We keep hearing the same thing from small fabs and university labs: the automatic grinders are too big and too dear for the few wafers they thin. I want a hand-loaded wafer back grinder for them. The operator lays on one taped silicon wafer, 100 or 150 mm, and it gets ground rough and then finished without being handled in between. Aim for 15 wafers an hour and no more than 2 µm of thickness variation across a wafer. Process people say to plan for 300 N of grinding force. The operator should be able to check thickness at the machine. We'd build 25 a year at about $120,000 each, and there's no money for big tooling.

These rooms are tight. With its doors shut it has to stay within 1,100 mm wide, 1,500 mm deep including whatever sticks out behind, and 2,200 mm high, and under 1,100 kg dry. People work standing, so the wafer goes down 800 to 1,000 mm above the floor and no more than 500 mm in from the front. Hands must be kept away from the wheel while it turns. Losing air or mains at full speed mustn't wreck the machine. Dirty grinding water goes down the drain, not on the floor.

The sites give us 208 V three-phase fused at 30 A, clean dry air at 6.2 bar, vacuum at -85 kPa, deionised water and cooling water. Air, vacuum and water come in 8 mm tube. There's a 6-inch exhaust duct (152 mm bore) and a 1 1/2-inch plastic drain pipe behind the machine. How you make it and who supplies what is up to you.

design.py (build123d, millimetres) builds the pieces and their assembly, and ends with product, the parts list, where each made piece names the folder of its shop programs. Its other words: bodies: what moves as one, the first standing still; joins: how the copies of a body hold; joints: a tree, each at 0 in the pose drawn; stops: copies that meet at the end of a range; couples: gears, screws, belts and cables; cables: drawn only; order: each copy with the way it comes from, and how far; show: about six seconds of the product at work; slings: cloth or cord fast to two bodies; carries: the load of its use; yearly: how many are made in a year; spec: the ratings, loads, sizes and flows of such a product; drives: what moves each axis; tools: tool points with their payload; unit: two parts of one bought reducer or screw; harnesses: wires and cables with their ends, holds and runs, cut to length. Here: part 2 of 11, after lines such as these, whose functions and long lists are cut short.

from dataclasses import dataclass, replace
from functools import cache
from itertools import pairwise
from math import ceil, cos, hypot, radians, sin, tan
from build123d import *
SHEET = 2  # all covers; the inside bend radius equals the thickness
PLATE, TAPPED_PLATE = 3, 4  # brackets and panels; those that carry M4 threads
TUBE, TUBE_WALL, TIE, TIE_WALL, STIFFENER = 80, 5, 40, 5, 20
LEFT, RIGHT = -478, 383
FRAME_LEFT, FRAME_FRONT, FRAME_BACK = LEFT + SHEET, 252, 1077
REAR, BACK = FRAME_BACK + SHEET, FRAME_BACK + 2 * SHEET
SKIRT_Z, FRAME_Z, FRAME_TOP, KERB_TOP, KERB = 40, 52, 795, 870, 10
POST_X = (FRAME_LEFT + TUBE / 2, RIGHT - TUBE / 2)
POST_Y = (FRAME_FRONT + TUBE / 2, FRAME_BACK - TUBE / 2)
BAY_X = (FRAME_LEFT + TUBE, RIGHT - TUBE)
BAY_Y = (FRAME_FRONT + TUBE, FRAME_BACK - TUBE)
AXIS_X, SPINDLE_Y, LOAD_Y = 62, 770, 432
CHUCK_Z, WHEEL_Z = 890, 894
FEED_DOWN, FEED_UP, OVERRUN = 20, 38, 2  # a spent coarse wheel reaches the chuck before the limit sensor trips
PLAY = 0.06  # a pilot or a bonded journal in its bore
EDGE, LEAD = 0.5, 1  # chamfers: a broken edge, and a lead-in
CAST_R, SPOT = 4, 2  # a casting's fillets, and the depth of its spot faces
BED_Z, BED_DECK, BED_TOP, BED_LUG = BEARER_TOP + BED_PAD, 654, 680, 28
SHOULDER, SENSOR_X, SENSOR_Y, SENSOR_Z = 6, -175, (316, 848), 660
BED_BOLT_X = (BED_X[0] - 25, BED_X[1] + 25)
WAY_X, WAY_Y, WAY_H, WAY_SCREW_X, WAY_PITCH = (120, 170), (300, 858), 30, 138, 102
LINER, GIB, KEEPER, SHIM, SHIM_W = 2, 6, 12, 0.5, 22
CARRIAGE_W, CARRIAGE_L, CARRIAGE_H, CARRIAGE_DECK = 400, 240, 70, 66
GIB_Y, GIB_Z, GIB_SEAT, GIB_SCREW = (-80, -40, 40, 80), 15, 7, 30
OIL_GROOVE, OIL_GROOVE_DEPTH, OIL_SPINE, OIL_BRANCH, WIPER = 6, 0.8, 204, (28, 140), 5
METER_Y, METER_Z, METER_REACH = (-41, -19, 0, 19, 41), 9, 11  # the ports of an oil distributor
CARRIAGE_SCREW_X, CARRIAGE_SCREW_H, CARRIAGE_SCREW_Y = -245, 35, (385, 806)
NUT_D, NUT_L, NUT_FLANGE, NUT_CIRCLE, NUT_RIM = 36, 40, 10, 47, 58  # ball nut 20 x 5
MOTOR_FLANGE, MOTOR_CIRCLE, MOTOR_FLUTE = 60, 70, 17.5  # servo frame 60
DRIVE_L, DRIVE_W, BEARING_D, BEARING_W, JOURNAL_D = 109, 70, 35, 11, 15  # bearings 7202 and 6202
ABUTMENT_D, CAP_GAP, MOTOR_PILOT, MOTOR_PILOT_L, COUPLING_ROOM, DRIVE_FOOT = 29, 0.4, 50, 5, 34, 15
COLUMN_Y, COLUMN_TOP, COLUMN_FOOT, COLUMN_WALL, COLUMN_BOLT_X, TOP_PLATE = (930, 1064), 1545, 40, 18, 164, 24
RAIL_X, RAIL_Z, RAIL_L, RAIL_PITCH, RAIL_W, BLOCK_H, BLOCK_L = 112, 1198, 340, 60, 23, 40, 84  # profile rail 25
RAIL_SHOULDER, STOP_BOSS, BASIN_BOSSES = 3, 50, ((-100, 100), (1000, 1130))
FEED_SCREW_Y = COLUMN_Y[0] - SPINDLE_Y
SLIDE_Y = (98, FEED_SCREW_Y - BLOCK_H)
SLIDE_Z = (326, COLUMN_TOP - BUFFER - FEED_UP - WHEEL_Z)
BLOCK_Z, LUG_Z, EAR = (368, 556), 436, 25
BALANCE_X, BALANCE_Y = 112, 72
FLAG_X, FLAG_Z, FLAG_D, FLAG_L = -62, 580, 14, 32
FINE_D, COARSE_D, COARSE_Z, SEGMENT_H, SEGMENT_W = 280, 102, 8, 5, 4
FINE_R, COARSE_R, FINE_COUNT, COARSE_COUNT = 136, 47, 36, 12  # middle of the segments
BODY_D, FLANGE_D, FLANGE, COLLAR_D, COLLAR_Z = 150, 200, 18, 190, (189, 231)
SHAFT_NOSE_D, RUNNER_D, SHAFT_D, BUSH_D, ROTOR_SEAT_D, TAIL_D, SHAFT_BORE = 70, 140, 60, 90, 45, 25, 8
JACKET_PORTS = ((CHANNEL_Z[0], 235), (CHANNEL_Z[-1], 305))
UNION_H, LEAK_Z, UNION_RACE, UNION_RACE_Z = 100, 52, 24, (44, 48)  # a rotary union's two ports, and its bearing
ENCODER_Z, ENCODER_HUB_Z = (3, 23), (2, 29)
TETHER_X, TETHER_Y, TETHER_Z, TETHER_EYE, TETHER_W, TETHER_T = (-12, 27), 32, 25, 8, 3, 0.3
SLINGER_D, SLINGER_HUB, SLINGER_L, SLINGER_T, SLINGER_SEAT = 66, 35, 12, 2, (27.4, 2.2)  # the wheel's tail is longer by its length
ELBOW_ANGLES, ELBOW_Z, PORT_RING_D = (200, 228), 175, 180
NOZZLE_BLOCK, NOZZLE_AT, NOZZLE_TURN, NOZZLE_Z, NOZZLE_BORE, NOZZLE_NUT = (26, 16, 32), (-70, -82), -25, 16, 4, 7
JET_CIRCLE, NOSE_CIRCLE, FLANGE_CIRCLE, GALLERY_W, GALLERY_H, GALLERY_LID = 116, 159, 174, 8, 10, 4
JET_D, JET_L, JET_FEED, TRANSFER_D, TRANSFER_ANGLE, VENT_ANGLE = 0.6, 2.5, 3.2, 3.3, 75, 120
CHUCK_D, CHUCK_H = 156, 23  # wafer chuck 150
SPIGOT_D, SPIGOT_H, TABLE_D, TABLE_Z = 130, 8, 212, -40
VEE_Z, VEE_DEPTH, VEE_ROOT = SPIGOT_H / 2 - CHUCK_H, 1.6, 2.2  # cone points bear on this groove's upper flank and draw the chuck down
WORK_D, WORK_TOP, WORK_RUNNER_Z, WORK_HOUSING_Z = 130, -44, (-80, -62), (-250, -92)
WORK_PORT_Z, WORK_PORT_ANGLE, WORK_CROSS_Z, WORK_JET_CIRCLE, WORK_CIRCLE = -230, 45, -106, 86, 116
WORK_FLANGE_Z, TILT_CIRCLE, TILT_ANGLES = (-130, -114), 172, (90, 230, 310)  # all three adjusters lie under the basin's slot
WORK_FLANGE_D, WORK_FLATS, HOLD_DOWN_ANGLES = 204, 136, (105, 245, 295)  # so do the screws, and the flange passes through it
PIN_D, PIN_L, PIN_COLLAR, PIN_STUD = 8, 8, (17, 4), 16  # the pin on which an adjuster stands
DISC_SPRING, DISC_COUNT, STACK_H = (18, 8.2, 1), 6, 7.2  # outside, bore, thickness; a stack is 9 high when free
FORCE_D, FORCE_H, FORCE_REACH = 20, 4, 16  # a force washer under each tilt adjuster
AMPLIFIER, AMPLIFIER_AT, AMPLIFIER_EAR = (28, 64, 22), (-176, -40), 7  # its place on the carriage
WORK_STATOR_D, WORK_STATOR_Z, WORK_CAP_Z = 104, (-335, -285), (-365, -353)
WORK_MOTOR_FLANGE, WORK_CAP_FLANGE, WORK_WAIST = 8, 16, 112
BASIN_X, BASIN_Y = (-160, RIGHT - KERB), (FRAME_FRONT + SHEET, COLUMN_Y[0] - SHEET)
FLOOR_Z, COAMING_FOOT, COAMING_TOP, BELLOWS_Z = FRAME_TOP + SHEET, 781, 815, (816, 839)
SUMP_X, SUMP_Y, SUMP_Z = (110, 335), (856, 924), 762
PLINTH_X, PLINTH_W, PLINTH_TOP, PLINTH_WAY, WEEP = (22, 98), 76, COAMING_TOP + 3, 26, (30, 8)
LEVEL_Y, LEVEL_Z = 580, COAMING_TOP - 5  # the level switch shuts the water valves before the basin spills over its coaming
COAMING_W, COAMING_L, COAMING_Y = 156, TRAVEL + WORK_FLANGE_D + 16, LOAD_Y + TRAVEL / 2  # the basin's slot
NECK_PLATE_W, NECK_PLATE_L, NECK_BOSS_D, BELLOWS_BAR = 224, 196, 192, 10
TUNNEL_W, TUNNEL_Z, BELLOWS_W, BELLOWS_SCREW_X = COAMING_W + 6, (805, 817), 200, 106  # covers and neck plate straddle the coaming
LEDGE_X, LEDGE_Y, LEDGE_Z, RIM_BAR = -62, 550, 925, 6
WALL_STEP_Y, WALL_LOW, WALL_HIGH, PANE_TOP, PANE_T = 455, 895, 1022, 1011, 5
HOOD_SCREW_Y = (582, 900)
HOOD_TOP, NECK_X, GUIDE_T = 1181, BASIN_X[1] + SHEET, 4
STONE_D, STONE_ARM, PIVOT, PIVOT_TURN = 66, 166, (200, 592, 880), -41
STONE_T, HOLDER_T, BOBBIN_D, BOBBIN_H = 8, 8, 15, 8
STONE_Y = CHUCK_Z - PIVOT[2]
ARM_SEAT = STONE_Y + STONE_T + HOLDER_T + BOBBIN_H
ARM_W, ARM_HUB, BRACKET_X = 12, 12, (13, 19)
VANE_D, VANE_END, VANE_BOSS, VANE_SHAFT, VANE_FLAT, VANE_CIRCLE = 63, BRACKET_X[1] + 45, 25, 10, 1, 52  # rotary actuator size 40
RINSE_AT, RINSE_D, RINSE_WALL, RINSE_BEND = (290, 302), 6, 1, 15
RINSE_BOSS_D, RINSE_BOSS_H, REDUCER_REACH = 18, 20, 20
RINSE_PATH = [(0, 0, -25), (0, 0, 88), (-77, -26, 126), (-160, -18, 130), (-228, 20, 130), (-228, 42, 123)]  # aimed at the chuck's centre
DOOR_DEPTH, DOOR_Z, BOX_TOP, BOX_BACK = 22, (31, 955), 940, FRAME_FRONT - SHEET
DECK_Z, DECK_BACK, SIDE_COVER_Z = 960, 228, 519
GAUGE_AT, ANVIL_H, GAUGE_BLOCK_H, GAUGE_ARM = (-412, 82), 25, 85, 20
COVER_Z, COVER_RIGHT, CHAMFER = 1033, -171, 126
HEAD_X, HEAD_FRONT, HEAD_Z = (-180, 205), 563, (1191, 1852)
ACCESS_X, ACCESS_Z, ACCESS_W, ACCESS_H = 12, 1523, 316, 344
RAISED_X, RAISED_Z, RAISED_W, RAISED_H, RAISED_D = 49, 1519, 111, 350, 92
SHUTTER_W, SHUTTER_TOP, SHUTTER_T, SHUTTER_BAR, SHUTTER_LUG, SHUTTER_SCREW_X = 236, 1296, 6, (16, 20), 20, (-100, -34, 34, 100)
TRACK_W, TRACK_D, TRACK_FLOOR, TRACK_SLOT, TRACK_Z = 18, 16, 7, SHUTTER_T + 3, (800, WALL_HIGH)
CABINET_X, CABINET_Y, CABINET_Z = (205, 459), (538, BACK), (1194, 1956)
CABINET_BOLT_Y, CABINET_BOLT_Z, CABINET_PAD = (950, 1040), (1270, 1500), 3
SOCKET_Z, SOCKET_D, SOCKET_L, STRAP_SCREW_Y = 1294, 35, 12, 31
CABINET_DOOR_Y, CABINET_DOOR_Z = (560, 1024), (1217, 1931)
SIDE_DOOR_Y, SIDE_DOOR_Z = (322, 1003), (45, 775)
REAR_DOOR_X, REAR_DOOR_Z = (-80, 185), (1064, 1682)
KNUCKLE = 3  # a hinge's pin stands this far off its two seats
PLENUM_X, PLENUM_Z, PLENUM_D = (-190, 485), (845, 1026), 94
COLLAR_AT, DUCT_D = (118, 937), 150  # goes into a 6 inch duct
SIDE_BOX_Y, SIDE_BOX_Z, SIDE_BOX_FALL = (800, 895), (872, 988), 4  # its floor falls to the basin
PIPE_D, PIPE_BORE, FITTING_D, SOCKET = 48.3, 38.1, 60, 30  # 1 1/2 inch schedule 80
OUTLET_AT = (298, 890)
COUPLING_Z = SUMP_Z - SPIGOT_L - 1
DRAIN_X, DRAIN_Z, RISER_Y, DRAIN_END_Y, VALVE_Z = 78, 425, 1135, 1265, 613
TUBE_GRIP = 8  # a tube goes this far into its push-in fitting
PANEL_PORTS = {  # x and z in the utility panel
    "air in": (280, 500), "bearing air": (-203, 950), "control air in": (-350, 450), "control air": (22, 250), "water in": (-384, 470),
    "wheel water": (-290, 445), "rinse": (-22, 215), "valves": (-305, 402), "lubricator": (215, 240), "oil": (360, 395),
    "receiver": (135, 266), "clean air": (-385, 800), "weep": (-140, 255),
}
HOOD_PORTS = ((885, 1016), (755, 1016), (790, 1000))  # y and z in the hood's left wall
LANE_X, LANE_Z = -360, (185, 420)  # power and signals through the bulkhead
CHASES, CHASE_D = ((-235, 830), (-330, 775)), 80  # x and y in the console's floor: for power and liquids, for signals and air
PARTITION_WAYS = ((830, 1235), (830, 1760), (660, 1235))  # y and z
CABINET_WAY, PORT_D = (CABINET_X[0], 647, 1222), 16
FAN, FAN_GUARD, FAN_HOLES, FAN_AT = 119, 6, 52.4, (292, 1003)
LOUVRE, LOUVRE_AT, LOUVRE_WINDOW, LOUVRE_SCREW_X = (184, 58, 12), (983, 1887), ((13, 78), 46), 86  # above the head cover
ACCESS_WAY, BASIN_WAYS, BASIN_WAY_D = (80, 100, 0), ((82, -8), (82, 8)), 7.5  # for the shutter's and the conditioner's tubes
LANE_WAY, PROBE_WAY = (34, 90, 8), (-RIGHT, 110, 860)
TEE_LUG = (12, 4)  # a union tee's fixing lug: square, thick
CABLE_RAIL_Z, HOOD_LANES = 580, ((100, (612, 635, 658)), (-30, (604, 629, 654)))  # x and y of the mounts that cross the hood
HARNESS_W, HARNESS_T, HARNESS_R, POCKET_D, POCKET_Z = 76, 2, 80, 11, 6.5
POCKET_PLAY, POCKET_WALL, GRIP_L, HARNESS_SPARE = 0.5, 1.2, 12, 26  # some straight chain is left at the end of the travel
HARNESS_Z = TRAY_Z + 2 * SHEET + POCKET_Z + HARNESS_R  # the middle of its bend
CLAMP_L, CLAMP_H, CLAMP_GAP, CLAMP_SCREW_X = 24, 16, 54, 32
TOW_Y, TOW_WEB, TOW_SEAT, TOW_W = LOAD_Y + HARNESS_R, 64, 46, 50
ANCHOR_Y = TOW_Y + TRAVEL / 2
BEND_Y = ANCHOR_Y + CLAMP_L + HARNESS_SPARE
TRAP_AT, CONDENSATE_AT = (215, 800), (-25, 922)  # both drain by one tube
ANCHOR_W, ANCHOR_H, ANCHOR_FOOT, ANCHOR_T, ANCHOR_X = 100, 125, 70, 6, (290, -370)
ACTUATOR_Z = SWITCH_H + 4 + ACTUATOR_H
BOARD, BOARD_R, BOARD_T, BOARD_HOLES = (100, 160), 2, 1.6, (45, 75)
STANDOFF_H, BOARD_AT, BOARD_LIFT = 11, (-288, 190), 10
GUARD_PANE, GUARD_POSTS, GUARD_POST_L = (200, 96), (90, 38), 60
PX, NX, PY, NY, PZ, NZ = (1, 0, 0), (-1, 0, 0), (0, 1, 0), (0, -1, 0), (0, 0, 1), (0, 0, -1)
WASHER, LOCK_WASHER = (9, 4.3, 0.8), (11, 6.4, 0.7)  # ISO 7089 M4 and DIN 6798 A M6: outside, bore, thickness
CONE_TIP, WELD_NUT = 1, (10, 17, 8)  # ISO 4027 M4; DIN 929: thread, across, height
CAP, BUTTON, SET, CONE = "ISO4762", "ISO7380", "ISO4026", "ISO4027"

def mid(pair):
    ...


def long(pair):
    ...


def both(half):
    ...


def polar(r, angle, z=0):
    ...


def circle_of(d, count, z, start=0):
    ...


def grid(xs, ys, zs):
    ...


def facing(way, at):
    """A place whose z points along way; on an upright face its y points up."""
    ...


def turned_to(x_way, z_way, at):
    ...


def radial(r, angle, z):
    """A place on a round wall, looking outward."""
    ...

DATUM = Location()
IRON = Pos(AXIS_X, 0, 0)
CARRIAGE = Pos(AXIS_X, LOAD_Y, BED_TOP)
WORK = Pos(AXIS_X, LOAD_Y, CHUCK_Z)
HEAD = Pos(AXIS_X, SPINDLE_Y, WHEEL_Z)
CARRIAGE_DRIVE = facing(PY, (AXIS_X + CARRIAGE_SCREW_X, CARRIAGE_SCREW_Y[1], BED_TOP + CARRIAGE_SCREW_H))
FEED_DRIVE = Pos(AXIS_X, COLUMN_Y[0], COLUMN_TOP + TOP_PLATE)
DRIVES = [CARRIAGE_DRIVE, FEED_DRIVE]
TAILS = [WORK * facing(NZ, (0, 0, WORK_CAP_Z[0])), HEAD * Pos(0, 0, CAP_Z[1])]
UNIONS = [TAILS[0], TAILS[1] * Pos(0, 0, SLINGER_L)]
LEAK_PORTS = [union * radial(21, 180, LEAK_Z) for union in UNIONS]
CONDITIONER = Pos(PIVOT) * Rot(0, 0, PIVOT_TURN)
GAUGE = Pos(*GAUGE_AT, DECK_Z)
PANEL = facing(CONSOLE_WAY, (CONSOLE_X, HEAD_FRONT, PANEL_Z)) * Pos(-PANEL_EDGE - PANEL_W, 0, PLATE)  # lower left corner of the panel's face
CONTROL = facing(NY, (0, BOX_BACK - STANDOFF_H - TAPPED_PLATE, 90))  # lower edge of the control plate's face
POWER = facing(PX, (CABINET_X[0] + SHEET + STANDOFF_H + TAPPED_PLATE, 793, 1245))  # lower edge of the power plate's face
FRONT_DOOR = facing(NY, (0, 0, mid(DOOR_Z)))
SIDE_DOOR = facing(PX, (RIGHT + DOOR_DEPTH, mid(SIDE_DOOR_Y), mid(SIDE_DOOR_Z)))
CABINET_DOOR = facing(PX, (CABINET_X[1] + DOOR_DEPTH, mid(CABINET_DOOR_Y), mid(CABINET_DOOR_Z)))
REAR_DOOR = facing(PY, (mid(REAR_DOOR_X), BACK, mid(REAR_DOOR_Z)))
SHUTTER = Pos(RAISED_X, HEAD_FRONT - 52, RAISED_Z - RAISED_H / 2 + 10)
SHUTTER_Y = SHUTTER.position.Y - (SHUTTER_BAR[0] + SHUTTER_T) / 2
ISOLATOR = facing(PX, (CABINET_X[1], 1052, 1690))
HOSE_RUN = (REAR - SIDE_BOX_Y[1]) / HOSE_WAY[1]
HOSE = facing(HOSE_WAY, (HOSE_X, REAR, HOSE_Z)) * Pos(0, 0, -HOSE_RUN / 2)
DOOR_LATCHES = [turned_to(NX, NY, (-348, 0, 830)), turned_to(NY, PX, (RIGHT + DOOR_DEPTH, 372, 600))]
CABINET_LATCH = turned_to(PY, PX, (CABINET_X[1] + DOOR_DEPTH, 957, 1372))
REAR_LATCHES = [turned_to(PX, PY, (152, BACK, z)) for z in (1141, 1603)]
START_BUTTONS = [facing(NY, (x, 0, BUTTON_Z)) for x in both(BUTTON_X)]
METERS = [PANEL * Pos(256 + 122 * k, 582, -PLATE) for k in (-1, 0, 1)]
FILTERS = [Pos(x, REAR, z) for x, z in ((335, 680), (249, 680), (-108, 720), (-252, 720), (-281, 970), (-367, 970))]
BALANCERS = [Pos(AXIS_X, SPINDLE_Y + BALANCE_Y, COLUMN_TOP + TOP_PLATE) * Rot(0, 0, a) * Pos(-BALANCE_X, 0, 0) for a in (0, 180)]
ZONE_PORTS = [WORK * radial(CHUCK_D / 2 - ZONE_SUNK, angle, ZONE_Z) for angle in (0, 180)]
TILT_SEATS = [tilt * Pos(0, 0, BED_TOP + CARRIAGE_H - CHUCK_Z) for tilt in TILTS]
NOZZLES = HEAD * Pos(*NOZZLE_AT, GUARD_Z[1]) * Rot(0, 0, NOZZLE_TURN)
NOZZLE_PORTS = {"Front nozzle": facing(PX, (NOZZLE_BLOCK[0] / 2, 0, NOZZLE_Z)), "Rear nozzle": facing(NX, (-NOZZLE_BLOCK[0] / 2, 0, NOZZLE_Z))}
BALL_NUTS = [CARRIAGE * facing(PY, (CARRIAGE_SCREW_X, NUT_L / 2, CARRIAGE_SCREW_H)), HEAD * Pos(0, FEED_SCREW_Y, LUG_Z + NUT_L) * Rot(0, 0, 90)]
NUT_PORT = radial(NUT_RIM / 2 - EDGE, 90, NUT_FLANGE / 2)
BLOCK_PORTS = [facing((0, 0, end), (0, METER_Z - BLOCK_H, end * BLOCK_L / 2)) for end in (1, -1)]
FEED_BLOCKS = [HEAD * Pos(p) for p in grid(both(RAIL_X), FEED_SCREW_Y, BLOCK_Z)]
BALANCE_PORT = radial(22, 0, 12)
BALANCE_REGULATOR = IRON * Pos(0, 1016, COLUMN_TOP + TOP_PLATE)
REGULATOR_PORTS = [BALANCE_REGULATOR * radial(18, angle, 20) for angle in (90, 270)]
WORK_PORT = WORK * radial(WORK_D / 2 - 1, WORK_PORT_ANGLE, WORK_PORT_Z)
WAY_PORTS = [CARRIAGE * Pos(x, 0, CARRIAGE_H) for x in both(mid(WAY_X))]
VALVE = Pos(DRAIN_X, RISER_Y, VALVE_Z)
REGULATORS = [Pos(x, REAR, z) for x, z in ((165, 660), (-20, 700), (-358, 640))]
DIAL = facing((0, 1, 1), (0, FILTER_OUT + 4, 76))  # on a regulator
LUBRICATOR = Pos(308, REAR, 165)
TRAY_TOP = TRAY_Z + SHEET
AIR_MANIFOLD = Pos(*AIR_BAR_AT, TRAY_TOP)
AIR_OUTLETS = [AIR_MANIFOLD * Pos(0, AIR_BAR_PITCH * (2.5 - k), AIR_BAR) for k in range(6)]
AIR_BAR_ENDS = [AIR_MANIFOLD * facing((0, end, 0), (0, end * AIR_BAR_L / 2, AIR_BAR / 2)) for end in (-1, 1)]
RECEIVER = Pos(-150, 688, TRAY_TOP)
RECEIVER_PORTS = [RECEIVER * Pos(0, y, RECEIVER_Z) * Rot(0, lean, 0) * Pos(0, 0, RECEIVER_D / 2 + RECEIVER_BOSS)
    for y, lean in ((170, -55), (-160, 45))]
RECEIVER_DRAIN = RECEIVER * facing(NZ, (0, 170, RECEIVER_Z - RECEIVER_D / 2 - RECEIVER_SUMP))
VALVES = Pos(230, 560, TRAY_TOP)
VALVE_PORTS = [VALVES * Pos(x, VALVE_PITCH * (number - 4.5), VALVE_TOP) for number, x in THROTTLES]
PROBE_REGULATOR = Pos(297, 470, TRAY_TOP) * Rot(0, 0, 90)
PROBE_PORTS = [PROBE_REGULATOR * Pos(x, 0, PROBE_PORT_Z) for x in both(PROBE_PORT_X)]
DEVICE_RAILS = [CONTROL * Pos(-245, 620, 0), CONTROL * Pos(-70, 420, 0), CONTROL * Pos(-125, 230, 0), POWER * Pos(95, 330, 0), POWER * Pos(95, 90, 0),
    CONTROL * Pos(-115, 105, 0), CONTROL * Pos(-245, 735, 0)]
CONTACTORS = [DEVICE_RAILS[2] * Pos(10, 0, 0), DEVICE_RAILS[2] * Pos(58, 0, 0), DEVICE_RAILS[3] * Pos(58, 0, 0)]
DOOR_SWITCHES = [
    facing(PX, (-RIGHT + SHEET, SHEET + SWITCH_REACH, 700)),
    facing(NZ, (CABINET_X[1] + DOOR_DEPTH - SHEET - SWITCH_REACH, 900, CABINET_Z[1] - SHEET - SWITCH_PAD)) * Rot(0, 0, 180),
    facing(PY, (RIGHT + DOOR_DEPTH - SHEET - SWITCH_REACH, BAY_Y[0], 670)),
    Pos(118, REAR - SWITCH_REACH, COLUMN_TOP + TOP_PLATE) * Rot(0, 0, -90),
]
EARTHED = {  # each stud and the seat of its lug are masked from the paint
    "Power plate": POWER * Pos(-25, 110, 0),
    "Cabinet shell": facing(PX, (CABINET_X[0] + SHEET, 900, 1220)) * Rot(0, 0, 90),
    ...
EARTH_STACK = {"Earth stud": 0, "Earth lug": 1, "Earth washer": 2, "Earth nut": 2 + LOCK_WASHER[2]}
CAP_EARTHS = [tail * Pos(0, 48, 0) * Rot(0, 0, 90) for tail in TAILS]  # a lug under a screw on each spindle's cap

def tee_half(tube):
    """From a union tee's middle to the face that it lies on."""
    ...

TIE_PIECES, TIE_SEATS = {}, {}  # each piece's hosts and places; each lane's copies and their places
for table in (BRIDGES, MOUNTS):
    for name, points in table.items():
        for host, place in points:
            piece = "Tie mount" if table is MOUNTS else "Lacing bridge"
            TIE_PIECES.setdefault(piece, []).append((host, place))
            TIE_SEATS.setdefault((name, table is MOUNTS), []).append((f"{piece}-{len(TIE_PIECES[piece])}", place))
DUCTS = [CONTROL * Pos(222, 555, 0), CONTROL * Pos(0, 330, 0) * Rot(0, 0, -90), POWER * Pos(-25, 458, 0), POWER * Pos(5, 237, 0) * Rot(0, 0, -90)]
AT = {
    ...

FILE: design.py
    # Work spindle and chuck
    **dict.fromkeys(("Work housing", "Work thrust journal", "Work tail journal", "Work shaft", "Work spacer", "Work thrust plate",
        "Work gallery ring", "Work motor housing", "Work stator", "Work rotor", "Work cap", "Neck plate", "Chuck table", "Chuck base", "Porous disc",
        "Porous ring", "Chuck land", "Chuck rim"), WORK),
    "Force washer": [seat * Rot(0, 0, angle) for seat, angle in zip(TILT_SEATS, TILT_ANGLES)],
    "Charge amplifier": CARRIAGE * Pos(*AMPLIFIER_AT, CARRIAGE_H),
    "Tilt pin": [seat * Pos(0, 0, FORCE_H) for seat in TILT_SEATS],
    "Tilt adjuster": [seat * Pos(0, 0, FORCE_H + PIN_COLLAR[1]) for seat in TILT_SEATS],
    "Disc spring stack": [WORK * Pos(polar(TILT_CIRCLE / 2, angle, WORK_FLANGE_Z[1])) for angle in HOLD_DOWN_ANGLES],
    **dict.fromkeys(("Encoder case", "Encoder hub", "Union bracket"), TAILS),
    "Encoder tether": [tail * Pos(mid(TETHER_X), TETHER_Y, TETHER_Z) for tail in TAILS],
    **dict.fromkeys(("Union body", "Union rotor"), UNIONS),
    # Basin and drain
    "Coaming": [IRON * Pos(0, COAMING_Y, COAMING_FOOT) * Rot(0, 0, a) for a in (0, 180)],
    "Bellows runner": [IRON * Pos(x, COAMING_Y, COAMING_TOP) for x in both((COAMING_W - SHEET) / 2)],
    "Bellows bar": [IRON * facing(PY, (0, BASIN_Y[0], mid(BELLOWS_Z))), IRON * facing(NY, (0, BASIN_Y[1], mid(BELLOWS_Z)))],
    "Front bellows": IRON * facing(PY, (0, BASIN_Y[0] + BELLOWS_BAR, mid(BELLOWS_Z))),
    "Rear bellows": IRON * facing(NY, (0, BASIN_Y[1] - BELLOWS_BAR, mid(BELLOWS_Z))),
    "Ledge": Pos(LEDGE_X, LEDGE_Y, LEDGE_Z),
    "Rim bar": Pos(BASIN_X[0] + SHEET - RIM_BAR / 2, DECK_BACK + 1, DECK_Z),
    "Level switch": facing(NX, (BASIN_X[0], LEVEL_Y, LEVEL_Z)),
    "Oil dam": IRON * Pos(0, 0, HOOD_TOP),
    "Drain coupling": Pos(*OUTLET_AT, COUPLING_Z),
    "Drain clamp": [Pos(*OUTLET_AT, COUPLING_Z + z) * Rot(0, 0, -90) for z in (-26, 14)],
    "Drain sump": facing(NZ, (mid(SUMP_X), mid(SUMP_Y), SUMP_Z)),
    "Drain spigot": Pos(*OUTLET_AT, SUMP_Z),
    "Rinse tube": Pos(*RINSE_AT, FRAME_TOP),
    "Rinse boss": Pos(*RINSE_AT, FRAME_TOP - SHEET),
    "Rinse union": Pos(*RINSE_AT, FRAME_TOP + RINSE_PATH[0][2] + TUBE_GRIP - REDUCER_REACH),
    "Splash pane": Pos(BASIN_X[1], FRAME_FRONT, KERB_TOP),
    "Pane strip": Pos(BASIN_X[1] + PANE_T, WALL_STEP_Y, KERB_TOP),
    "Shutter guide": Pos(335, HEAD_FRONT, HOOD_TOP - SHEET),
    **dict.fromkeys(("Conditioner bracket", "Conditioner case", "Conditioner shaft", "Conditioner arm"), CONDITIONER),
    "Conditioner plinth": CONDITIONER * Pos(0, 0, PLINTH_TOP - PIVOT[2]),
    "Conditioner stone": CONDITIONER * facing(PY, (0, STONE_Y, STONE_ARM)),
    "Stone holder": CONDITIONER * facing(PY, (0, STONE_Y + STONE_T, STONE_ARM)),

    "Stone mount": CONDITIONER * facing(PY, (0, ARM_SEAT - BOBBIN_H, STONE_ARM)),
    "Down pipe": Pos(*OUTLET_AT, DRAIN_Z + SOCKET),
    "Cross pipe": facing(PX, (DRAIN_X + SOCKET, OUTLET_AT[1], DRAIN_Z)),
    "Outlet pipe": facing(PY, (DRAIN_X, OUTLET_AT[1] + SOCKET, DRAIN_Z)),
    "Drain nipple": [facing(PY, (DRAIN_X, RISER_Y + SOCKET, DRAIN_Z)), facing(NZ, (DRAIN_X, DRAIN_END_Y, DRAIN_Z - SOCKET))],
    "Drain elbow": [turned_to(NX, PZ, (*OUTLET_AT, DRAIN_Z)), turned_to(PX, PY, (DRAIN_X, OUTLET_AT[1], DRAIN_Z)),
        turned_to(NY, NZ, (DRAIN_X, DRAIN_END_Y, DRAIN_Z))],
    "Drain tee": Pos(DRAIN_X, RISER_Y, DRAIN_Z),
    "Drain union": Pos(DRAIN_X, DRAIN_END_Y, DRAIN_Z + SOCKET - (DRAIN_END_Y - RISER_Y)),
    "Lower riser": Pos(DRAIN_X, RISER_Y, DRAIN_Z + SOCKET),
    "Upper riser": VALVE * Pos(0, 0, SOCKET),
    "Riser flange": facing(NZ, (DRAIN_X, RISER_Y, PLENUM_Z[0])),
    "Drain valve body": VALVE,
    "Drain valve handle": VALVE,
    # Column, feed and head
    "Column": IRON,
    "Feed rail": [IRON * Pos(x, COLUMN_Y[0], RAIL_Z) for x in both(RAIL_X)],
    "Feed block": FEED_BLOCKS,
    "Feed flag": HEAD * facing(PY, (FLAG_X, SLIDE_Y[1], FLAG_Z)),
    "Top plate": Pos(AXIS_X, SPINDLE_Y, COLUMN_TOP),
    "Feed ball screw": FEED_DRIVE,
    "Feed ball nut": BALL_NUTS[1],
    "Feed drive housing": FEED_DRIVE,
    "Feed motor case": FEED_DRIVE * Pos(0, 0, DRIVE_L),
    "Feed motor shaft": FEED_DRIVE * Pos(0, 0, DRIVE_L),
    "Balance cylinder": BALANCERS,
    "Balance rod": BALANCERS,
    "Balance nut": [HEAD * facing(NZ, (x, BALANCE_Y, LUG_Z)) for x in both(BALANCE_X)],
    **dict.fromkeys(("Slide", "Spindle housing", "Thrust journal", "Upper journal", "Spindle shaft", "Thrust spacer", "Thrust plate", "Gallery ring",
        "Motor housing", "Water jacket", "Spindle stator", "Spindle rotor", "Spindle cap", "Wheel guard", "Wheel mount", "Fine wheel", "Coarse wheel",
        "Spindle boot"), HEAD),
    "Fine segment": [HEAD * Rot(0, 0, 360 * k / FINE_COUNT) * Pos(FINE_R, 0, 0) for k in range(FINE_COUNT)],
    "Coarse segment": [HEAD * Rot(0, 0, 360 * k / COARSE_COUNT) * Pos(COARSE_R, 0, COARSE_Z) for k in range(COARSE_COUNT)],
    "Boot clamp": HEAD * Pos(0, 0, COLLAR_Z[1] - 15) * Rot(0, 0, -96),
    "Boot ring": Pos(AXIS_X, SPINDLE_Y, HOOD_TOP - 2 * SHEET - 5),
    "Air elbow": [HEAD * facing(polar(1, a), polar(PORT_RING_D / 2 - 1, a, ELBOW_Z)) for a in ELBOW_ANGLES],
    **dict.fromkeys(("Nozzle block", *NOZZLE_PORTS), NOZZLES),
    "Water elbow": NOZZLES * Pos(0, 0, NOZZLE_BLOCK[2]) * Rot(0, 0, -90),
    # Fittings and oil
    "Balance regulator": BALANCE_REGULATOR,
    "Balance tee": REGULATOR_PORTS[1],
    "Air fitting": [WORK_PORT, BALANCERS[0] * BALANCE_PORT * Rot(0, 0, 90), BALANCERS[1] * BALANCE_PORT * Rot(0, 0, -90),
        REGULATOR_PORTS[0] * Rot(0, 0, 90), RECEIVER_DRAIN],
    "Jacket fitting": [HEAD * radial(BODY_D / 2 - 1, angle, z) for z, angle in JACKET_PORTS],
    "Union fitting": [union * Pos(0, 0, UNION_H) for union in UNIONS],
    "Slinger": TAILS[1] * Pos(0, 0, ENCODER_HUB_Z[1]),
    "Oil distributor": [CARRIAGE * Pos(180, 0, CARRIAGE_H), HEAD * facing(PY, (-68, SLIDE_Y[1], mid(BLOCK_Z)))],
    "Oil elbow": [WAY_PORTS[0] * Rot(0, 0, 180), WAY_PORTS[1]] + [b * BLOCK_PORTS[k % 2] * Rot(0, 0, -90) for k, b in enumerate(FEED_BLOCKS)],
    "Nut elbow": [nut * Rot(0, 0, angle) * NUT_PORT * Rot(0, 0, swivel) for nut, angle, swivel in zip(BALL_NUTS, (0, 10), (150, 32))],
    "Oil tee": turned_to(NZ, NX, (POST_X[1], BAY_Y[1] - tee_half(6), 500)),
    "Water tee": [turned_to(NY, PX, (-265, 950, COVER_Z - SHEET - TIE - tee_half(8))), turned_to(PZ, NX, (-300, REAR + tee_half(8), 550)),
        *(turned_to(NY, NX, (x, y, TRAY_TOP + tee_half(8))) for x, y in ((322, 690), (TRAP_AT[0], CONDENSATE_AT[1])))],
    "Work gland": TAILS[0] * Pos(-43, 0, 0),
    "Spindle gland": TAILS[1] * Pos(0, -47, 0),
    # Front
    "Box floor": Pos(0, DOOR_DEPTH + SHEET, DOOR_Z[0]),
    "Box rim": facing(NY, (0, DOOR_DEPTH, DOOR_Z[0])),
    "Corner shelf": Pos(BASIN_X[0] - 1, FRAME_FRONT, BOX_TOP),
    "Cover bracket": Pos(-RIGHT, DOOR_DEPTH + SHEET, BOX_TOP),
    "Side cover": Pos(LEFT, DOOR_DEPTH, SIDE_COVER_Z),
    "Side cover floor": Pos(LEFT, DOOR_DEPTH, SIDE_COVER_Z),
    "Deck": Pos(0, DOOR_DEPTH, DECK_Z),
    "Deck spacer": [Pos(-345, y, BOX_TOP) for y in (42, 209)],
    **dict.fromkeys(("Front door", "Front door seal"), FRONT_DOOR),
    "Hinge stiffener": Pos(RIGHT - SHEET - STIFFENER / 2, DOOR_DEPTH + SHEET + STIFFENER / 2, DOOR_Z[0] + SHEET),
    "Instruction plate": facing(NY, (0, 0, 893)),
    **dict.fromkeys(("Front hinge leaf", "Front hinge wing"), turned_to(PX, NZ, (RIGHT + KNUCKLE, DOOR_DEPTH, 485))),
    **dict.fromkeys(("Door latch", "Door latch stud", "Door cam"), DOOR_LATCHES),
    **dict.fromkeys(("Start button", "Start button cap"), START_BUTTONS),
    **dict.fromkeys(("Gauge base", "Gauge rest", "Gauge anvil", "Gauge block"), GAUGE),
    **dict.fromkeys(("Gauge arm", "Probe body", "Probe plunger"), GAUGE * Pos(0, 0, GAUGE_BLOCK_H)),
    # Sides and upper covers
    "Side door": SIDE_DOOR,
    **dict.fromkeys(("Corner hinge leaf", "Corner hinge wing"), [
        turned_to(PY, NZ, (RIGHT + KNUCKLE, SIDE_DOOR_Y[1] + KNUCKLE, mid(SIDE_DOOR_Z))),
        turned_to(NY, PZ, (CABINET_X[1] + KNUCKLE, CABINET_DOOR_Y[0] - KNUCKLE, mid(CABINET_DOOR_Z))),
    ]),
    "Left cover": Pos(0, 0, COVER_Z),
    "Console floor": Pos(0, 0, COVER_Z),
    "Console roof": Pos(0, 0, HEAD_Z[1] - SHEET),
    "Head cover": facing(NY, (mid(HEAD_X), HEAD_FRONT, mid(HEAD_Z))),
    "Head roof": Pos(mid(HEAD_X), HEAD_FRONT, HEAD_Z[1]),
    "Access plate": facing(NY, (ACCESS_X, HEAD_FRONT, ACCESS_Z)),
    "Raised box": facing(NY, (RAISED_X, HEAD_FRONT - SHEET - RAISED_D, RAISED_Z)),
    **dict.fromkeys(("Shutter bracket", "Shutter cylinder", "Shutter rod", "Shutter switch"), SHUTTER),
    "Shutter bar": Pos(RAISED_X, SHUTTER.position.Y, SHUTTER_TOP),
    "Shutter": Pos(RAISED_X, SHUTTER_Y, SHUTTER_TOP),
    "Shutter washer": [facing(NY, (RAISED_X + x, SHUTTER_Y - SHUTTER_T / 2, SHUTTER_TOP - SHUTTER_BAR[1] / 2)) for x in SHUTTER_SCREW_X],
    "Shutter track": turned_to(PZ, NX, (BASIN_X[1] - SHEET, SHUTTER_Y, mid(TRACK_Z))),
    "Caution plate": facing(NY, (-98, HEAD_FRONT, 1306)),
    "Rear door": REAR_DOOR,
    **dict.fromkeys(("Rear hinge leaf", "Rear hinge wing"), turned_to(PY, NZ, (REAR_DOOR_X[0] - 1, BACK + KNUCKLE, mid(REAR_DOOR_Z)))),
    **dict.fromkeys(("Rear latch", "Rear latch paddle", "Rear cam"), REAR_LATCHES),
    "Rear jamb": Pos(CABINET_X[0], REAR, COVER_Z),
    "Rating plate": facing(PY, (-355, REAR, 1106)),
    "Cabinet roof": Pos(CABINET_X[1], mid(CABINET_Y), CABINET_Z[1]),
    "Cabinet floor": Pos(CABINET_X[1], mid(CABINET_Y), CABINET_Z[0]) * Rot(180, 0, 0),
    **dict.fromkeys(("Cabinet door", "Cabinet door seal"), CABINET_DOOR),
    **dict.fromkeys(("Cabinet latch", "Cabinet handle", "Cabinet cam"), CABINET_LATCH),
    **dict.fromkeys(("Isolator base", "Isolator lever"), ISOLATOR),
    "Conduit elbow": facing(PY, (327, BACK, 1918)),
    "Service switch": facing(PY, (355, BACK, 1417)),
    "Small socket": facing(PY, (422, BACK, SOCKET_Z)),
    "Service outlet": facing(PY, (362, BACK, SOCKET_Z)),
    "Large socket": facing(PY, (300, BACK, SOCKET_Z)),
    # Console
    "Console panel": PANEL,
    **dict.fromkeys(("Meter", "Meter dial"), METERS),
    **dict.fromkeys(("Monitor", "Monitor screen"), PANEL * Pos(156, 377, 0)),
    "Keypad": [PANEL * Pos(364, y, 0) for y in (329, 428)],
    "Counter": PANEL * Pos(134, 222, 0),
    "Panel gauge": [PANEL * Pos(258, y, 0) for y in (137, 224)],
    **dict.fromkeys(("Stop button", "Stop button cap"), PANEL * Pos(364, 145, 0)),
    "Key switch": PANEL * Pos(364, 70, 0),
    "Jog lever": PANEL * Pos(364, 220, 0),
    "Speed knob": PANEL * Pos(258, 66, 0),
    "Toggle switch": [PANEL * Pos(p) for p in grid((100, 168), (80, 118, 156), 0)],
    # Exhaust and utilities
    "Plenum back": Pos(0, REAR, 0),
    "Plenum rim": Pos(0, REAR + SHEET, 0),
    "Plenum top": Pos(mid(PLENUM_X), REAR + SHEET, PLENUM_Z[1]),
    "Plenum face": Pos(0, REAR + PLENUM_D - SHEET, 0),
    "Plenum spacer": [facing(PY, p) for p in ((340, REAR + SHEET, 1008), (340, REAR + SHEET, 918), (-30, REAR + SHEET, 937))],
    "Exhaust collar": facing(PY, (COLLAR_AT[0], REAR + PLENUM_D, COLLAR_AT[1])),
    "Side box": facing(NY, (0, SIDE_BOX_Y[0], 0)),
    "Hose spigot": [HOSE * Rot(a, 0, 0) * Pos(0, 0, -HOSE_RUN / 2) for a in (0, 180)],
    "Exhaust hose": HOSE,
    "Hose clamp": [HOSE * Pos(0, 0, z - 6) * Rot(0, 0, 180) for z in both(HOSE_RUN / 2 - 24)],
    **dict.fromkeys(("Filter head", "Filter bowl", "Filter guard"), FILTERS),
    "Regulator": REGULATORS,
    "Regulator dial": [r * DIAL * Pos(0, 0, 11) for r in REGULATORS],
    "Utility plate": facing(PY, (269, REAR, 735)),
    **dict.fromkeys(("Lubricator pump", "Lubricator tank"), LUBRICATOR),
    "Water valve": [Pos(x, REAR, z) for x, z in ((-255, 500), (-45, 490))],
    "Supply strip": facing(PY, (-88, REAR, 206)),
    "Supply union": [facing(PY, (-88, REAR + PLATE, 206 + 20 * k)) for k in range(-3, 4)],
    "Valve manifold": VALVES,
    "Probe regulator": PROBE_REGULATOR,
    "Speed controller": [*VALVE_PORTS, PROBE_PORTS[0]],
    "Condensate drain": Pos(*CONDENSATE_AT, TRAY_TOP),
    "Vacuum trap": Pos(*TRAP_AT, TRAY_TOP),
    "Air receiver": RECEIVER,
    "Check valve": RECEIVER_PORTS[1] * Rot(0, 0, 180),
    "Air manifold": AIR_MANIFOLD,
    "Safety valve": AIR_BAR_ENDS[1],
    "Main fitting": [*AIR_OUTLETS[:2], AIR_BAR_ENDS[0], RECEIVER_PORTS[0]],
    "Branch fitting": AIR_OUTLETS[2:4],
    "Pilot fitting": [*AIR_OUTLETS[4:], LEAK_PORTS[1], PROBE_PORTS[1]],  # the third is in the leak port of the wheel spindle's union
    "Flow switch": [Pos(x, y, TRAY_TOP) for x, y in ((-310, 943), (-215, 975))],
    "Pressure switch": [Pos(145, y, TRAY_TOP) * Rot(0, 0, 90) for y in (440, 520, 600)],
    # Electrics
    "Plate standoff": [CONTROL * Pos(p) for p in grid(both(315), (15, 795), -TAPPED_PLATE - STANDOFF_H)] + [POWER * Pos(p)
        for p in grid(both(190), (15, 645), -TAPPED_PLATE - STANDOFF_H)],
    "Control plate": CONTROL,
    "Power plate": POWER,
    "Device rail": DEVICE_RAILS,
    "Motion controller": CONTROL * Pos(-90, 650, 0),
    "Gauge counter": CONTROL * Pos(25, 690, 0),
    "Terminal board": CONTROL * Pos(138, 605, 0),
    "Wire duct": DUCTS,
    "Wire duct cover": DUCTS,
    "Signal block": [CONTROL * Pos(300, 385 + 112 * k, 0) for k in range(4)] + [CONTROL * Pos(95, 407, 0)],
    "Fuse terminals": DEVICE_RAILS[0],
    "Terminal row": [DEVICE_RAILS[1] * Pos(-58, 0, 0), DEVICE_RAILS[4] * Pos(-40, 0, 0), DEVICE_RAILS[4] * Pos(40, 0, 0),
        DEVICE_RAILS[5] * Pos(-34, 0, 0), DEVICE_RAILS[5] * Pos(34, 0, 0), DEVICE_RAILS[6]],
    "Safety relay": [DEVICE_RAILS[1] * Pos(x, 0, 0) for x in (-3, 43)],
    "Standstill relay": DEVICE_RAILS[1] * Pos(78, 0, 0),
    "Breaker": [DEVICE_RAILS[2] * Pos(-60, 0, 0), DEVICE_RAILS[3] * Pos(-60, 0, 0), DEVICE_RAILS[3] * Pos(-4, 0, 0)],
    "Contactor": CONTACTORS,
    "Contact block": CONTACTORS,
    "Terminal guard": DEVICE_RAILS[5] * Pos(0, 0, GUARD_POST_L),
    "Guard post": [DEVICE_RAILS[5] * Pos(p) for p in grid(*map(both, GUARD_POSTS), 0)],
    "Network switch": CONTROL * Pos(138, 774, 0),
    "Counter supply": CONTROL * Pos(25, 781, 0),
    "Servo drive": [CONTROL * Pos(x, 150, 0) for x in (55, 160)],
    "Chuck drive": CONTROL * Pos(275, 160, 0),
    "Power supply": CONTROL * Pos(-295, 410, 0),
    "Interface board": CONTROL * Pos(*BOARD_AT, BOARD_LIFT),
    "Board standoff": [CONTROL * Pos(*BOARD_AT, 0) * Pos(p) for p in grid(*map(both, BOARD_HOLES), -TAPPED_PLATE)],
    "Isolator switch": POWER * Pos(135, 500, 0),
    "Spindle inverter": POWER * Pos(-125, 480, 0),
    "Line filter": POWER * Pos(35, 520, 0),
    "Transformer": POWER * Pos(-120, 140, 0),
    "Panel grommet": [facing(PY, (x, FRAME_BACK, z)) for port, (x, z) in PANEL_PORTS.items() if port != "oil"]
        + [facing(PX, PROBE_WAY), facing(NY, (ACCESS_X, HEAD_FRONT - SHEET, ACCESS_Z)) * Pos(ACCESS_WAY) * Rot(180, 0, 0)]
        + [facing(PX, (x, y, z)) for x in (BASIN_X[0] + SHEET, COVER_RIGHT - SHEET) for y, z in HOOD_PORTS],
    "Basin grommet": [CONDITIONER * Pos(x, y, PLINTH_TOP - SHEET - PIVOT[2]) for x, y in BASIN_WAYS],
    "Partition grommet": [facing(PX, (HEAD_X[0] - SHEET, *way)) for way in PARTITION_WAYS] + [Pos(*chase, COVER_Z) for chase in CHASES],
    "Cabinet fan": Pos(*FAN_AT, CABINET_Z[0] + SHEET),
    "Limit sensor": [IRON * Pos(SENSOR_X, y, SENSOR_Z) for y in SENSOR_Y]  # the left keeper is the carriage's flag
        + [HEAD * facing(NY, (FLAG_X, FEED_SCREW_Y, FLAG_Z + z)) for z in (OVERRUN - FEED_DOWN - FLAG_D / 2, FEED_UP - OVERRUN + FLAG_D / 2)],
    **dict.fromkeys(("Door switch", "Switch bracket"), DOOR_SWITCHES),
    "Switch actuator": [switch * Pos(0, 0, ACTUATOR_Z) * Rot(180, 0, 0) for switch in DOOR_SWITCHES],
    "Switch pad": DOOR_SWITCHES[1],
    **{name: [stud * Pos(0, 0, z) for stud in EARTHED.values()] for name, z in EARTH_STACK.items()},
    "Fan guard": facing(NZ, (*FAN_AT, CABINET_Z[0])),
    "Outlet louvre": facing(NX, (CABINET_X[0], *LOUVRE_AT)),
    "Cabinet pad": [facing(NX, (CABINET_X[0], mid(CABINET_BOLT_Y), z)) for z in CABINET_BOLT_Z],
    "Lane grommet": [facing(NY, (LANE_X, FRAME_FRONT, z)) for z in LANE_Z] + [turned_to(PZ, PX, CABINET_WAY)],
    "Cable rail": [facing(PY, (BAY_X[0] - TIE / 2, BAY_Y[0], z)) for z in (*LANE_Z, CABLE_RAIL_Z)],
    "Lacing panel": Pos(BAY_X[0], 0, 0),
    **{name: [place for _, place in seats] for name, seats in TIE_PIECES.items()},
    "Harness trough": Pos(AXIS_X, ANCHOR_Y, TRAY_TOP),
    "Harness sleeve": Pos(AXIS_X, BEND_Y, HARNESS_Z),
    "Harness clamp": [Pos(AXIS_X, y + CLAMP_L / 2, HARNESS_Z) * Rot(turn, 0, 0) * Pos(0, 0, HARNESS_T - POCKET_Z - HARNESS_R)
        for y, turn in ((TOW_Y, 180), (ANCHOR_Y, 0))],
    "Tow bracket": WORK * Pos(0, 0, WORK_CAP_Z[0]),
}
AT["Line grip"] = [clamp * Pos(0, end * (CLAMP_L - GRIP_L) / 2, 0) for clamp, end in zip(AT["Harness clamp"], (1, -1))]
for name in ("Earth lug", "Earth washer"):
    AT[name] += [seat * Pos(0, 0, EARTH_STACK[name] - EARTH_STACK["Earth lug"]) for seat in CAP_EARTHS]

def places(name):
    found = AT.get(name, DATUM)
    return found if isinstance(found, list) else [found]


# ---------------------------------------------------------------- Fastenings


@dataclass
class Screws:
    """A pattern of screws. points: under the heads, from each of datums; way: where the heads look; grip: the plain hole under the head;
    through: the pieces that are drilled, of which the last is tapped or lies against the nut; sunk: how deep the head's seat lies."""

    kind: str
    d: int
    length: int
    grip: float
    way: tuple | list
    points: list
    through: tuple
    datums: Location | list = None
    sunk: float = 0

    @property
    def places(self):
        datums = self.datums if isinstance(self.datums, list) else [self.datums or DATUM]
        ways = self.way if isinstance(self.way, list) else [self.way] * len(self.points)
        return [datum * facing(way, point) for datum in datums for way, point in zip(ways, self.points)]


DEVICES = {  # bought units that are screwed on a plate: width, height, depth
    "Motion controller": (105, 245, 135), "Gauge counter": (96, 96, 110), "Terminal board": (110, 240, 45), "Signal block": (90, 84, 60),
    "Servo drive": (75, 170, 150), "Chuck drive": (90, 150, 70), "Power supply": (85, 125, 125),
    "Isolator switch": (110, 170, 110), "Spindle inverter": (140, 260, 170), "Line filter": (55, 200, 85),
    "Network switch": (110, 40, 90), "Counter supply": (100, 28, 46),
}
RAIL_DEVICES = {  # bought units on top-hat rails: width, height, depth, poles
    "Fuse terminals": (140, 72, 58, 14), "Terminal row": (62, 52, 46, 10), "Safety relay": (45, 99, 114, 6), "Breaker": (54, 86, 76, 3),
    "Contactor": (45, 80, 92, 4),
    "Standstill relay": (22.5, 99, 114, 3),
}
POWER_DEVICES = ("Isolator switch", "Spindle inverter", "Line filter")
BELLOWS_L = {"Front bellows": LOAD_Y - NECK_PLATE_L / 2 - BASIN_Y[0] - BELLOWS_BAR,
    "Rear bellows": BASIN_Y[1] - BELLOWS_BAR - LOAD_Y - NECK_PLATE_L / 2}
CAM_DEPTH = {"Door cam": DOOR_DEPTH + SHEET, "Cabinet cam": DOOR_DEPTH + SHEET, "Rear cam": 8}
CAM_SQUARE, CAM_GAP = {"Door cam": 7, "Cabinet cam": 7, "Rear cam": 4.4}, 0.4  # the square that turns a cam ends short of its face

# Screws on what turns, slides or shakes go in with medium thread locker; plugs, fittings and screws in basin and tray with sealant
SCREWS = {
    # Frame, bed and carriage
    "Tray screw": Screws(BUTTON, 5, 10, SHEET, PZ, grid(POST_X, (BAY_Y[0] + 60, BAY_Y[1] - 60), TRAY_TOP), ("Floor tray", "Side sill")),
    "Drain plug": Screws(SET, 10, 10, 0, PZ, [(0, 0, WELD_NUT[2])], (), AT["Anchor nut"][2]),
    **{name: Screws(BUTTON, 4, 10, TEE_LUG[1] + sheet, PY, [(0, TEE_LUG[1] - tee_half(tube), -tee_half(tube) - TEE_LUG[0] / 2)], through, tees)
        for name, tube, sheet, through, tees in (
            ("Oil tee screw", 6, 0, ("Oil tee", "Rear right post"), AT["Oil tee"]),
            ("Water tee screw", 8, 0, ("Water tee", "Shelf bearer", "Utility panel", "Floor tray"), [AT["Water tee"][k] for k in (0, 1, 3)]),
            ("Rinse tee screw", 8, SHEET, ("Water tee", "Floor tray", "Side sill"), AT["Water tee"][2]))},
    "Leak sensor screw": Screws(BUTTON, 4, 10, 4, PZ, grid(both(21), 0, 4), ("Leak sensor", "Floor tray"), AT["Leak sensor"]),
    "Anchor screw": Screws(CAP, 10, 45, ANCHOR_T + SHEET + TUBE_WALL, PY, [(0, ANCHOR_T, FRAME_Z + TUBE / 2)],
        ("Anchor bracket", "Utility panel", "Rear sill"), AT["Anchor bracket"]),
    "Bed bolt": Screws(CAP, 16, 45, BED_LUG, PZ, grid(BED_BOLT_X, POST_Y, BED_Z + BED_LUG), ("Bed", "Bed pad"), IRON, SPOT),
    "Way screw": Screws(CAP, 8, 30, 17, PZ, grid(0, [WAY_PITCH * (k - 2.5) for k in range(6)], 17), ("Way", "Bed"), AT["Way"], WAY_H - 17),
    "Stop block screw": Screws(CAP, 8, 50, 36, PZ, grid(both(18), -18, 36), ("Stop block", "Bed"), AT["Stop block"], 30),
    "Keeper screw": Screws(CAP, 6, 25, 5.5 + SHIM, NZ, grid(-12, (-100, -60, -20, 20, 60, 100), -5.5), ("Keeper", "Keeper shim", "Carriage"),
        AT["Keeper"], 6.5),
    "Gib screw": Screws(SET, 6, GIB_SCREW, 0, PX, grid(GIB - 1.1 + GIB_SCREW, GIB_Y, GIB_Z), ("Carriage",), AT["Gib"]),
    "Wiper screw": Screws(BUTTON, 4, 12, WIPER, PZ, grid(both(16), 12, WIPER), ("Way wiper", "Carriage"), AT["Way wiper"]),
    "Distributor screw": Screws(CAP, 4, 25, 2 * METER_Z, PZ, grid(0, both(30), 2 * METER_Z), ("Oil distributor", "Carriage", "Slide"),
        AT["Oil distributor"]),
    "Carriage nut screw": Screws(CAP, 5, 20, NUT_FLANGE, PZ, circle_of(NUT_CIRCLE, 4, NUT_FLANGE, 45), ("Carriage ball nut", "Carriage"),
        AT["Carriage ball nut"]),
    "Bearing cap screw": Screws(CAP, 4, 16, 8, NZ, circle_of(47, 4, -8, 45), ("Bearing cap", "Carriage drive housing", "Feed drive housing"), DRIVES),
    "Motor screw": Screws(CAP, 5, 20, 7, PZ, circle_of(MOTOR_CIRCLE, 4, DRIVE_L + 7, 45),
        ("Carriage motor case", "Feed motor case", "Carriage drive housing", "Feed drive housing"), DRIVES),
    "Carriage drive screw": Screws(CAP, 8, 30, DRIVE_FOOT, PY, grid(both(44), DRIVE_FOOT - CARRIAGE_SCREW_H, (62, 95)),
        ("Carriage drive housing", "Bed"), CARRIAGE_DRIVE),
    "Tail support screw": Screws(CAP, 6, 25, DRIVE_FOOT, PY, grid(both(34), DRIVE_FOOT - CARRIAGE_SCREW_H, -10), ("Tail support", "Bed"),
        AT["Tail support"]),
    "Column bolt": Screws(CAP, 16, 70, COLUMN_FOOT, PZ, grid(both(90), 890, BED_TOP + COLUMN_FOOT)
        + grid(both(COLUMN_BOLT_X), (955, 1040), BED_TOP + COLUMN_FOOT), ("Column", "Bed"), IRON, SPOT),
    "Sensor screw": Screws(BUTTON, 3, 8, 3, PZ, grid(0, both(6), 3), ("Limit sensor", "Bed", "Column"), AT["Limit sensor"], 4),
    # Work spindle
    "Work thrust screw": Screws(CAP, 5, 55, 42.5, PZ, circle_of(WORK_CIRCLE, 6, WORK_TOP - 5.5, 30),
        ("Work thrust plate", "Work spacer", "Work thrust journal", "Work housing"), WORK, 5.5),
    "Work gallery plug": Screws(SET, 5, 8, 0, PZ, [(0, 0, 0)], ("Work housing",), WORK * radial(WORK_D / 2 - 1, WORK_PORT_ANGLE, WORK_CROSS_Z)),
    "Work thrust plug": Screws(SET, 4, 4, 0, polar(1, TRANSFER_ANGLE), [polar(WORK_D / 2 - 0.5, TRANSFER_ANGLE, z)
        for z in (WORK_TOP - 7, WORK_RUNNER_Z[0] - 7)], ("Work thrust plate", "Work thrust journal"), WORK),
    "Work motor screw": Screws(CAP, 4, 16, WORK_MOTOR_FLANGE, NZ, circle_of(121, 6, WORK_HOUSING_Z[0] - WORK_MOTOR_FLANGE, 30),
        ("Work motor housing", "Work housing"), WORK),
    "Work cap screw": Screws(CAP, 5, 20, 12, NZ, circle_of(117, 4, WORK_CAP_Z[0], 45), ("Work cap", "Work motor housing"), WORK),
    "Tether screw": Screws(BUTTON, 3, 8, TETHER_T, PZ, grid(TETHER_X, TETHER_Y, TETHER_Z + TETHER_T), ("Encoder tether", "Union bracket"), TAILS),
    "Union bracket screw": Screws(BUTTON, 4, 10, PLATE, PZ, grid(52, both(8), PLATE), ("Union bracket", "Work cap", "Spindle cap"), TAILS),
    "Slinger screw": Screws(SET, 4, 4, 0, [NY, PY], grid(0, both(TAIL_D / 2 + 4), SLINGER_L / 2), ("Slinger",), AT["Slinger"]),
    "Earth screw": Screws(BUTTON, 6, 10, 1 + LOCK_WASHER[2], PZ, [(0, 0, 1 + LOCK_WASHER[2])], ("Work cap", "Spindle cap"), CAP_EARTHS),
    "Hold-down screw": Screws(CAP, 8, 50, CHUCK_Z + WORK_FLANGE_Z[1] + STACK_H - BED_TOP - CARRIAGE_DECK, PZ, [(0, 0, STACK_H)],
        ("Work housing", "Carriage"), AT["Disc spring stack"]),
    "Amplifier screw": Screws(BUTTON, 4, 10, PLATE, PZ, grid(0, both(AMPLIFIER[1] / 2 + AMPLIFIER_EAR), PLATE), ("Charge amplifier", "Carriage"),
        AT["Charge amplifier"]),
    "Neck plate screw": Screws(SET, 6, 8, 0, [NX, PX], grid(both(WORK_D / 2 + 8), 0, mid(BELLOWS_Z) - CHUCK_Z + 5), ("Neck plate",), WORK),
    "Table screw": Screws(CAP, 6, 30, 18, PZ, circle_of(42, 4, TABLE_Z + 18, 45), ("Chuck table", "Work shaft"), WORK, 7),
    "Key plug": Screws(SET, 10, 10, 0, PZ, circle_of(TILT_CIRCLE, 2, -CHUCK_H - EDGE), ("Chuck table",), WORK),
    "Zone screw": Screws(SET, 5, 8, 0, PZ, [(0, 0, -EDGE)], ("Chuck base",), ZONE_PORTS),
    "Chuck screw": Screws(CONE, 4, 12, 0, circle_of(2, 6, 0, 90), circle_of(SPIGOT_D - PLAY - 2 * VEE_DEPTH + CONE_TIP + 24, 6, VEE_Z, 90),
        ("Chuck base",), WORK, 2),
    "Tow screw": Screws(BUTTON, 5, 10, PLATE, NZ, grid(both(14), TOW_SEAT, -PLATE), ("Tow bracket", "Work cap"), AT["Tow bracket"]),
    "Harness tow screw": Screws(BUTTON, 4, 12, PLATE + HARNESS_T, NZ, grid(both(CLAMP_SCREW_X), 0, -PLATE - HARNESS_T),
        ("Tow bracket", "Harness sleeve", "Harness clamp"), AT["Harness clamp"][0]),
    "Harness anchor screw": Screws(BUTTON, 4, 12, 2 * SHEET + HARNESS_T, NZ, grid(both(CLAMP_SCREW_X), 0, -2 * SHEET - HARNESS_T),
        ("Harness sleeve", "Floor tray", "Harness trough"), AT["Harness clamp"][1]),
    # Basin
    "Basin wall screw": Screws(BUTTON, 6, 10, SHEET, NY, grid(BASIN_BOSSES[0], BASIN_Y[1], BASIN_BOSSES[1]), ("Basin back", "Column"), IRON),
    "Kerb screw": Screws(BUTTON, 6, 10, SHEET, NX, grid(BASIN_X[1] - SHEET, (380, 700), 850), ("Basin", "Kerb")),
    "Bellows bar screw": Screws(BUTTON, 4, 10, PLATE, PZ, grid(both(BELLOWS_SCREW_X), 0, BELLOWS_BAR + PLATE),
        ("Bellows bar", "Front bellows", "Rear bellows", "Bellows bar"), AT["Bellows bar"]),
    "Bellows neck screw": Screws(BUTTON, 4, 12, PLATE, [NY, PY] * 2,
        grid(both(BELLOWS_SCREW_X), both(NECK_PLATE_L / 2 + PLATE), mid(BELLOWS_Z) - CHUCK_Z),
        ("Neck plate", "Front bellows", "Rear bellows", "Neck plate"), WORK),
    "Hood right screw": Screws(BUTTON, 4, 10, 2 * SHEET, NX, grid(BASIN_X[1] - 2 * SHEET, HOOD_SCREW_Y, 1008), ("Hood", "Basin", "Neck")),
    "Hood left screw": Screws(BUTTON, 4, 10, SHEET, PX, grid(BASIN_X[0] + 2 * SHEET, HOOD_SCREW_Y, 951), ("Hood", "Basin")),
    "Hood edge screw": Screws(BUTTON, 4, 10, 0, [PX, PX, NZ], grid(BASIN_X[0] + 2 * SHEET, HOOD_SCREW_Y[0], (995, 1155))
        + [(-72, HOOD_SCREW_Y[0], HOOD_TOP - SHEET)], ()),  # they close the threads that take a splash shield
    "Pane screw": Screws(BUTTON, 4, 12, SHEET + PANE_T, NX, grid(BASIN_X[1] - SHEET, WALL_STEP_Y + 12, (905, 1000)),
        ("Basin", "Splash pane", "Pane strip")),
    "Actuator screw": Screws(CAP, 5, 20, long(BRACKET_X), NX, [(x, y, z) for y, z, x in circle_of(VANE_CIRCLE, 3, BRACKET_X[0], 90)],
        ("Conditioner bracket", "Conditioner case"), CONDITIONER),
    "Arm screw": Screws(SET, 6, 8, 0, NY, [(0, -ARM_HUB, 0)], ("Conditioner arm",), CONDITIONER),
    "Stone screw": Screws(CAP, 4, 16, ARM_W, PY, [(0, ARM_SEAT + ARM_W, STONE_ARM)], ("Conditioner arm", "Stone mount"), CONDITIONER),
    # Feed and head
    "Rail screw": Screws(CAP, 6, 25, 13, NY, grid(0, -13, [20 + RAIL_PITCH * k for k in range(6)]), ("Feed rail", "Column"), AT["Feed rail"], 9),
    "Slide screw": Screws(CAP, 6, 30, long(SLIDE_Y), NY, grid(both(17.5), SLIDE_Y[0] - FEED_SCREW_Y, both(17.5)), ("Slide", "Feed block"),
        FEED_BLOCKS, SPOT),
    "Flag screw": Screws(CAP, 5, 20, 11, PZ, [(0, 0, 11)], ("Feed flag", "Slide"), AT["Feed flag"], FLAG_L - 11),
    "Balance regulator screw": Screws(BUTTON, 4, 10, PLATE, PZ, grid(both(24), 0, PLATE), ("Balance regulator", "Top plate"), BALANCE_REGULATOR),
    "Top plate screw": Screws(CAP, 10, 45, TOP_PLATE, PZ, grid(both(100), (955, 1040), COLUMN_TOP + TOP_PLATE), ("Top plate", "Column"), IRON),
    "Feed drive screw": Screws(CAP, 8, 30, DRIVE_FOOT, PZ, grid(both(46), both(22), DRIVE_FOOT), ("Feed drive housing", "Top plate"), FEED_DRIVE),
    "Feed nut screw": Screws(CAP, 5, 20, NUT_FLANGE, PZ, circle_of(NUT_CIRCLE, 4, NUT_FLANGE, 45), ("Feed ball nut", "Slide"), AT["Feed ball nut"]),
    "Spindle flange screw": Screws(CAP, 8, 30, FLANGE, NZ, circle_of(FLANGE_CIRCLE, 6, SLIDE_Z[0] - FLANGE, 30), ("Spindle housing", "Slide"), HEAD),
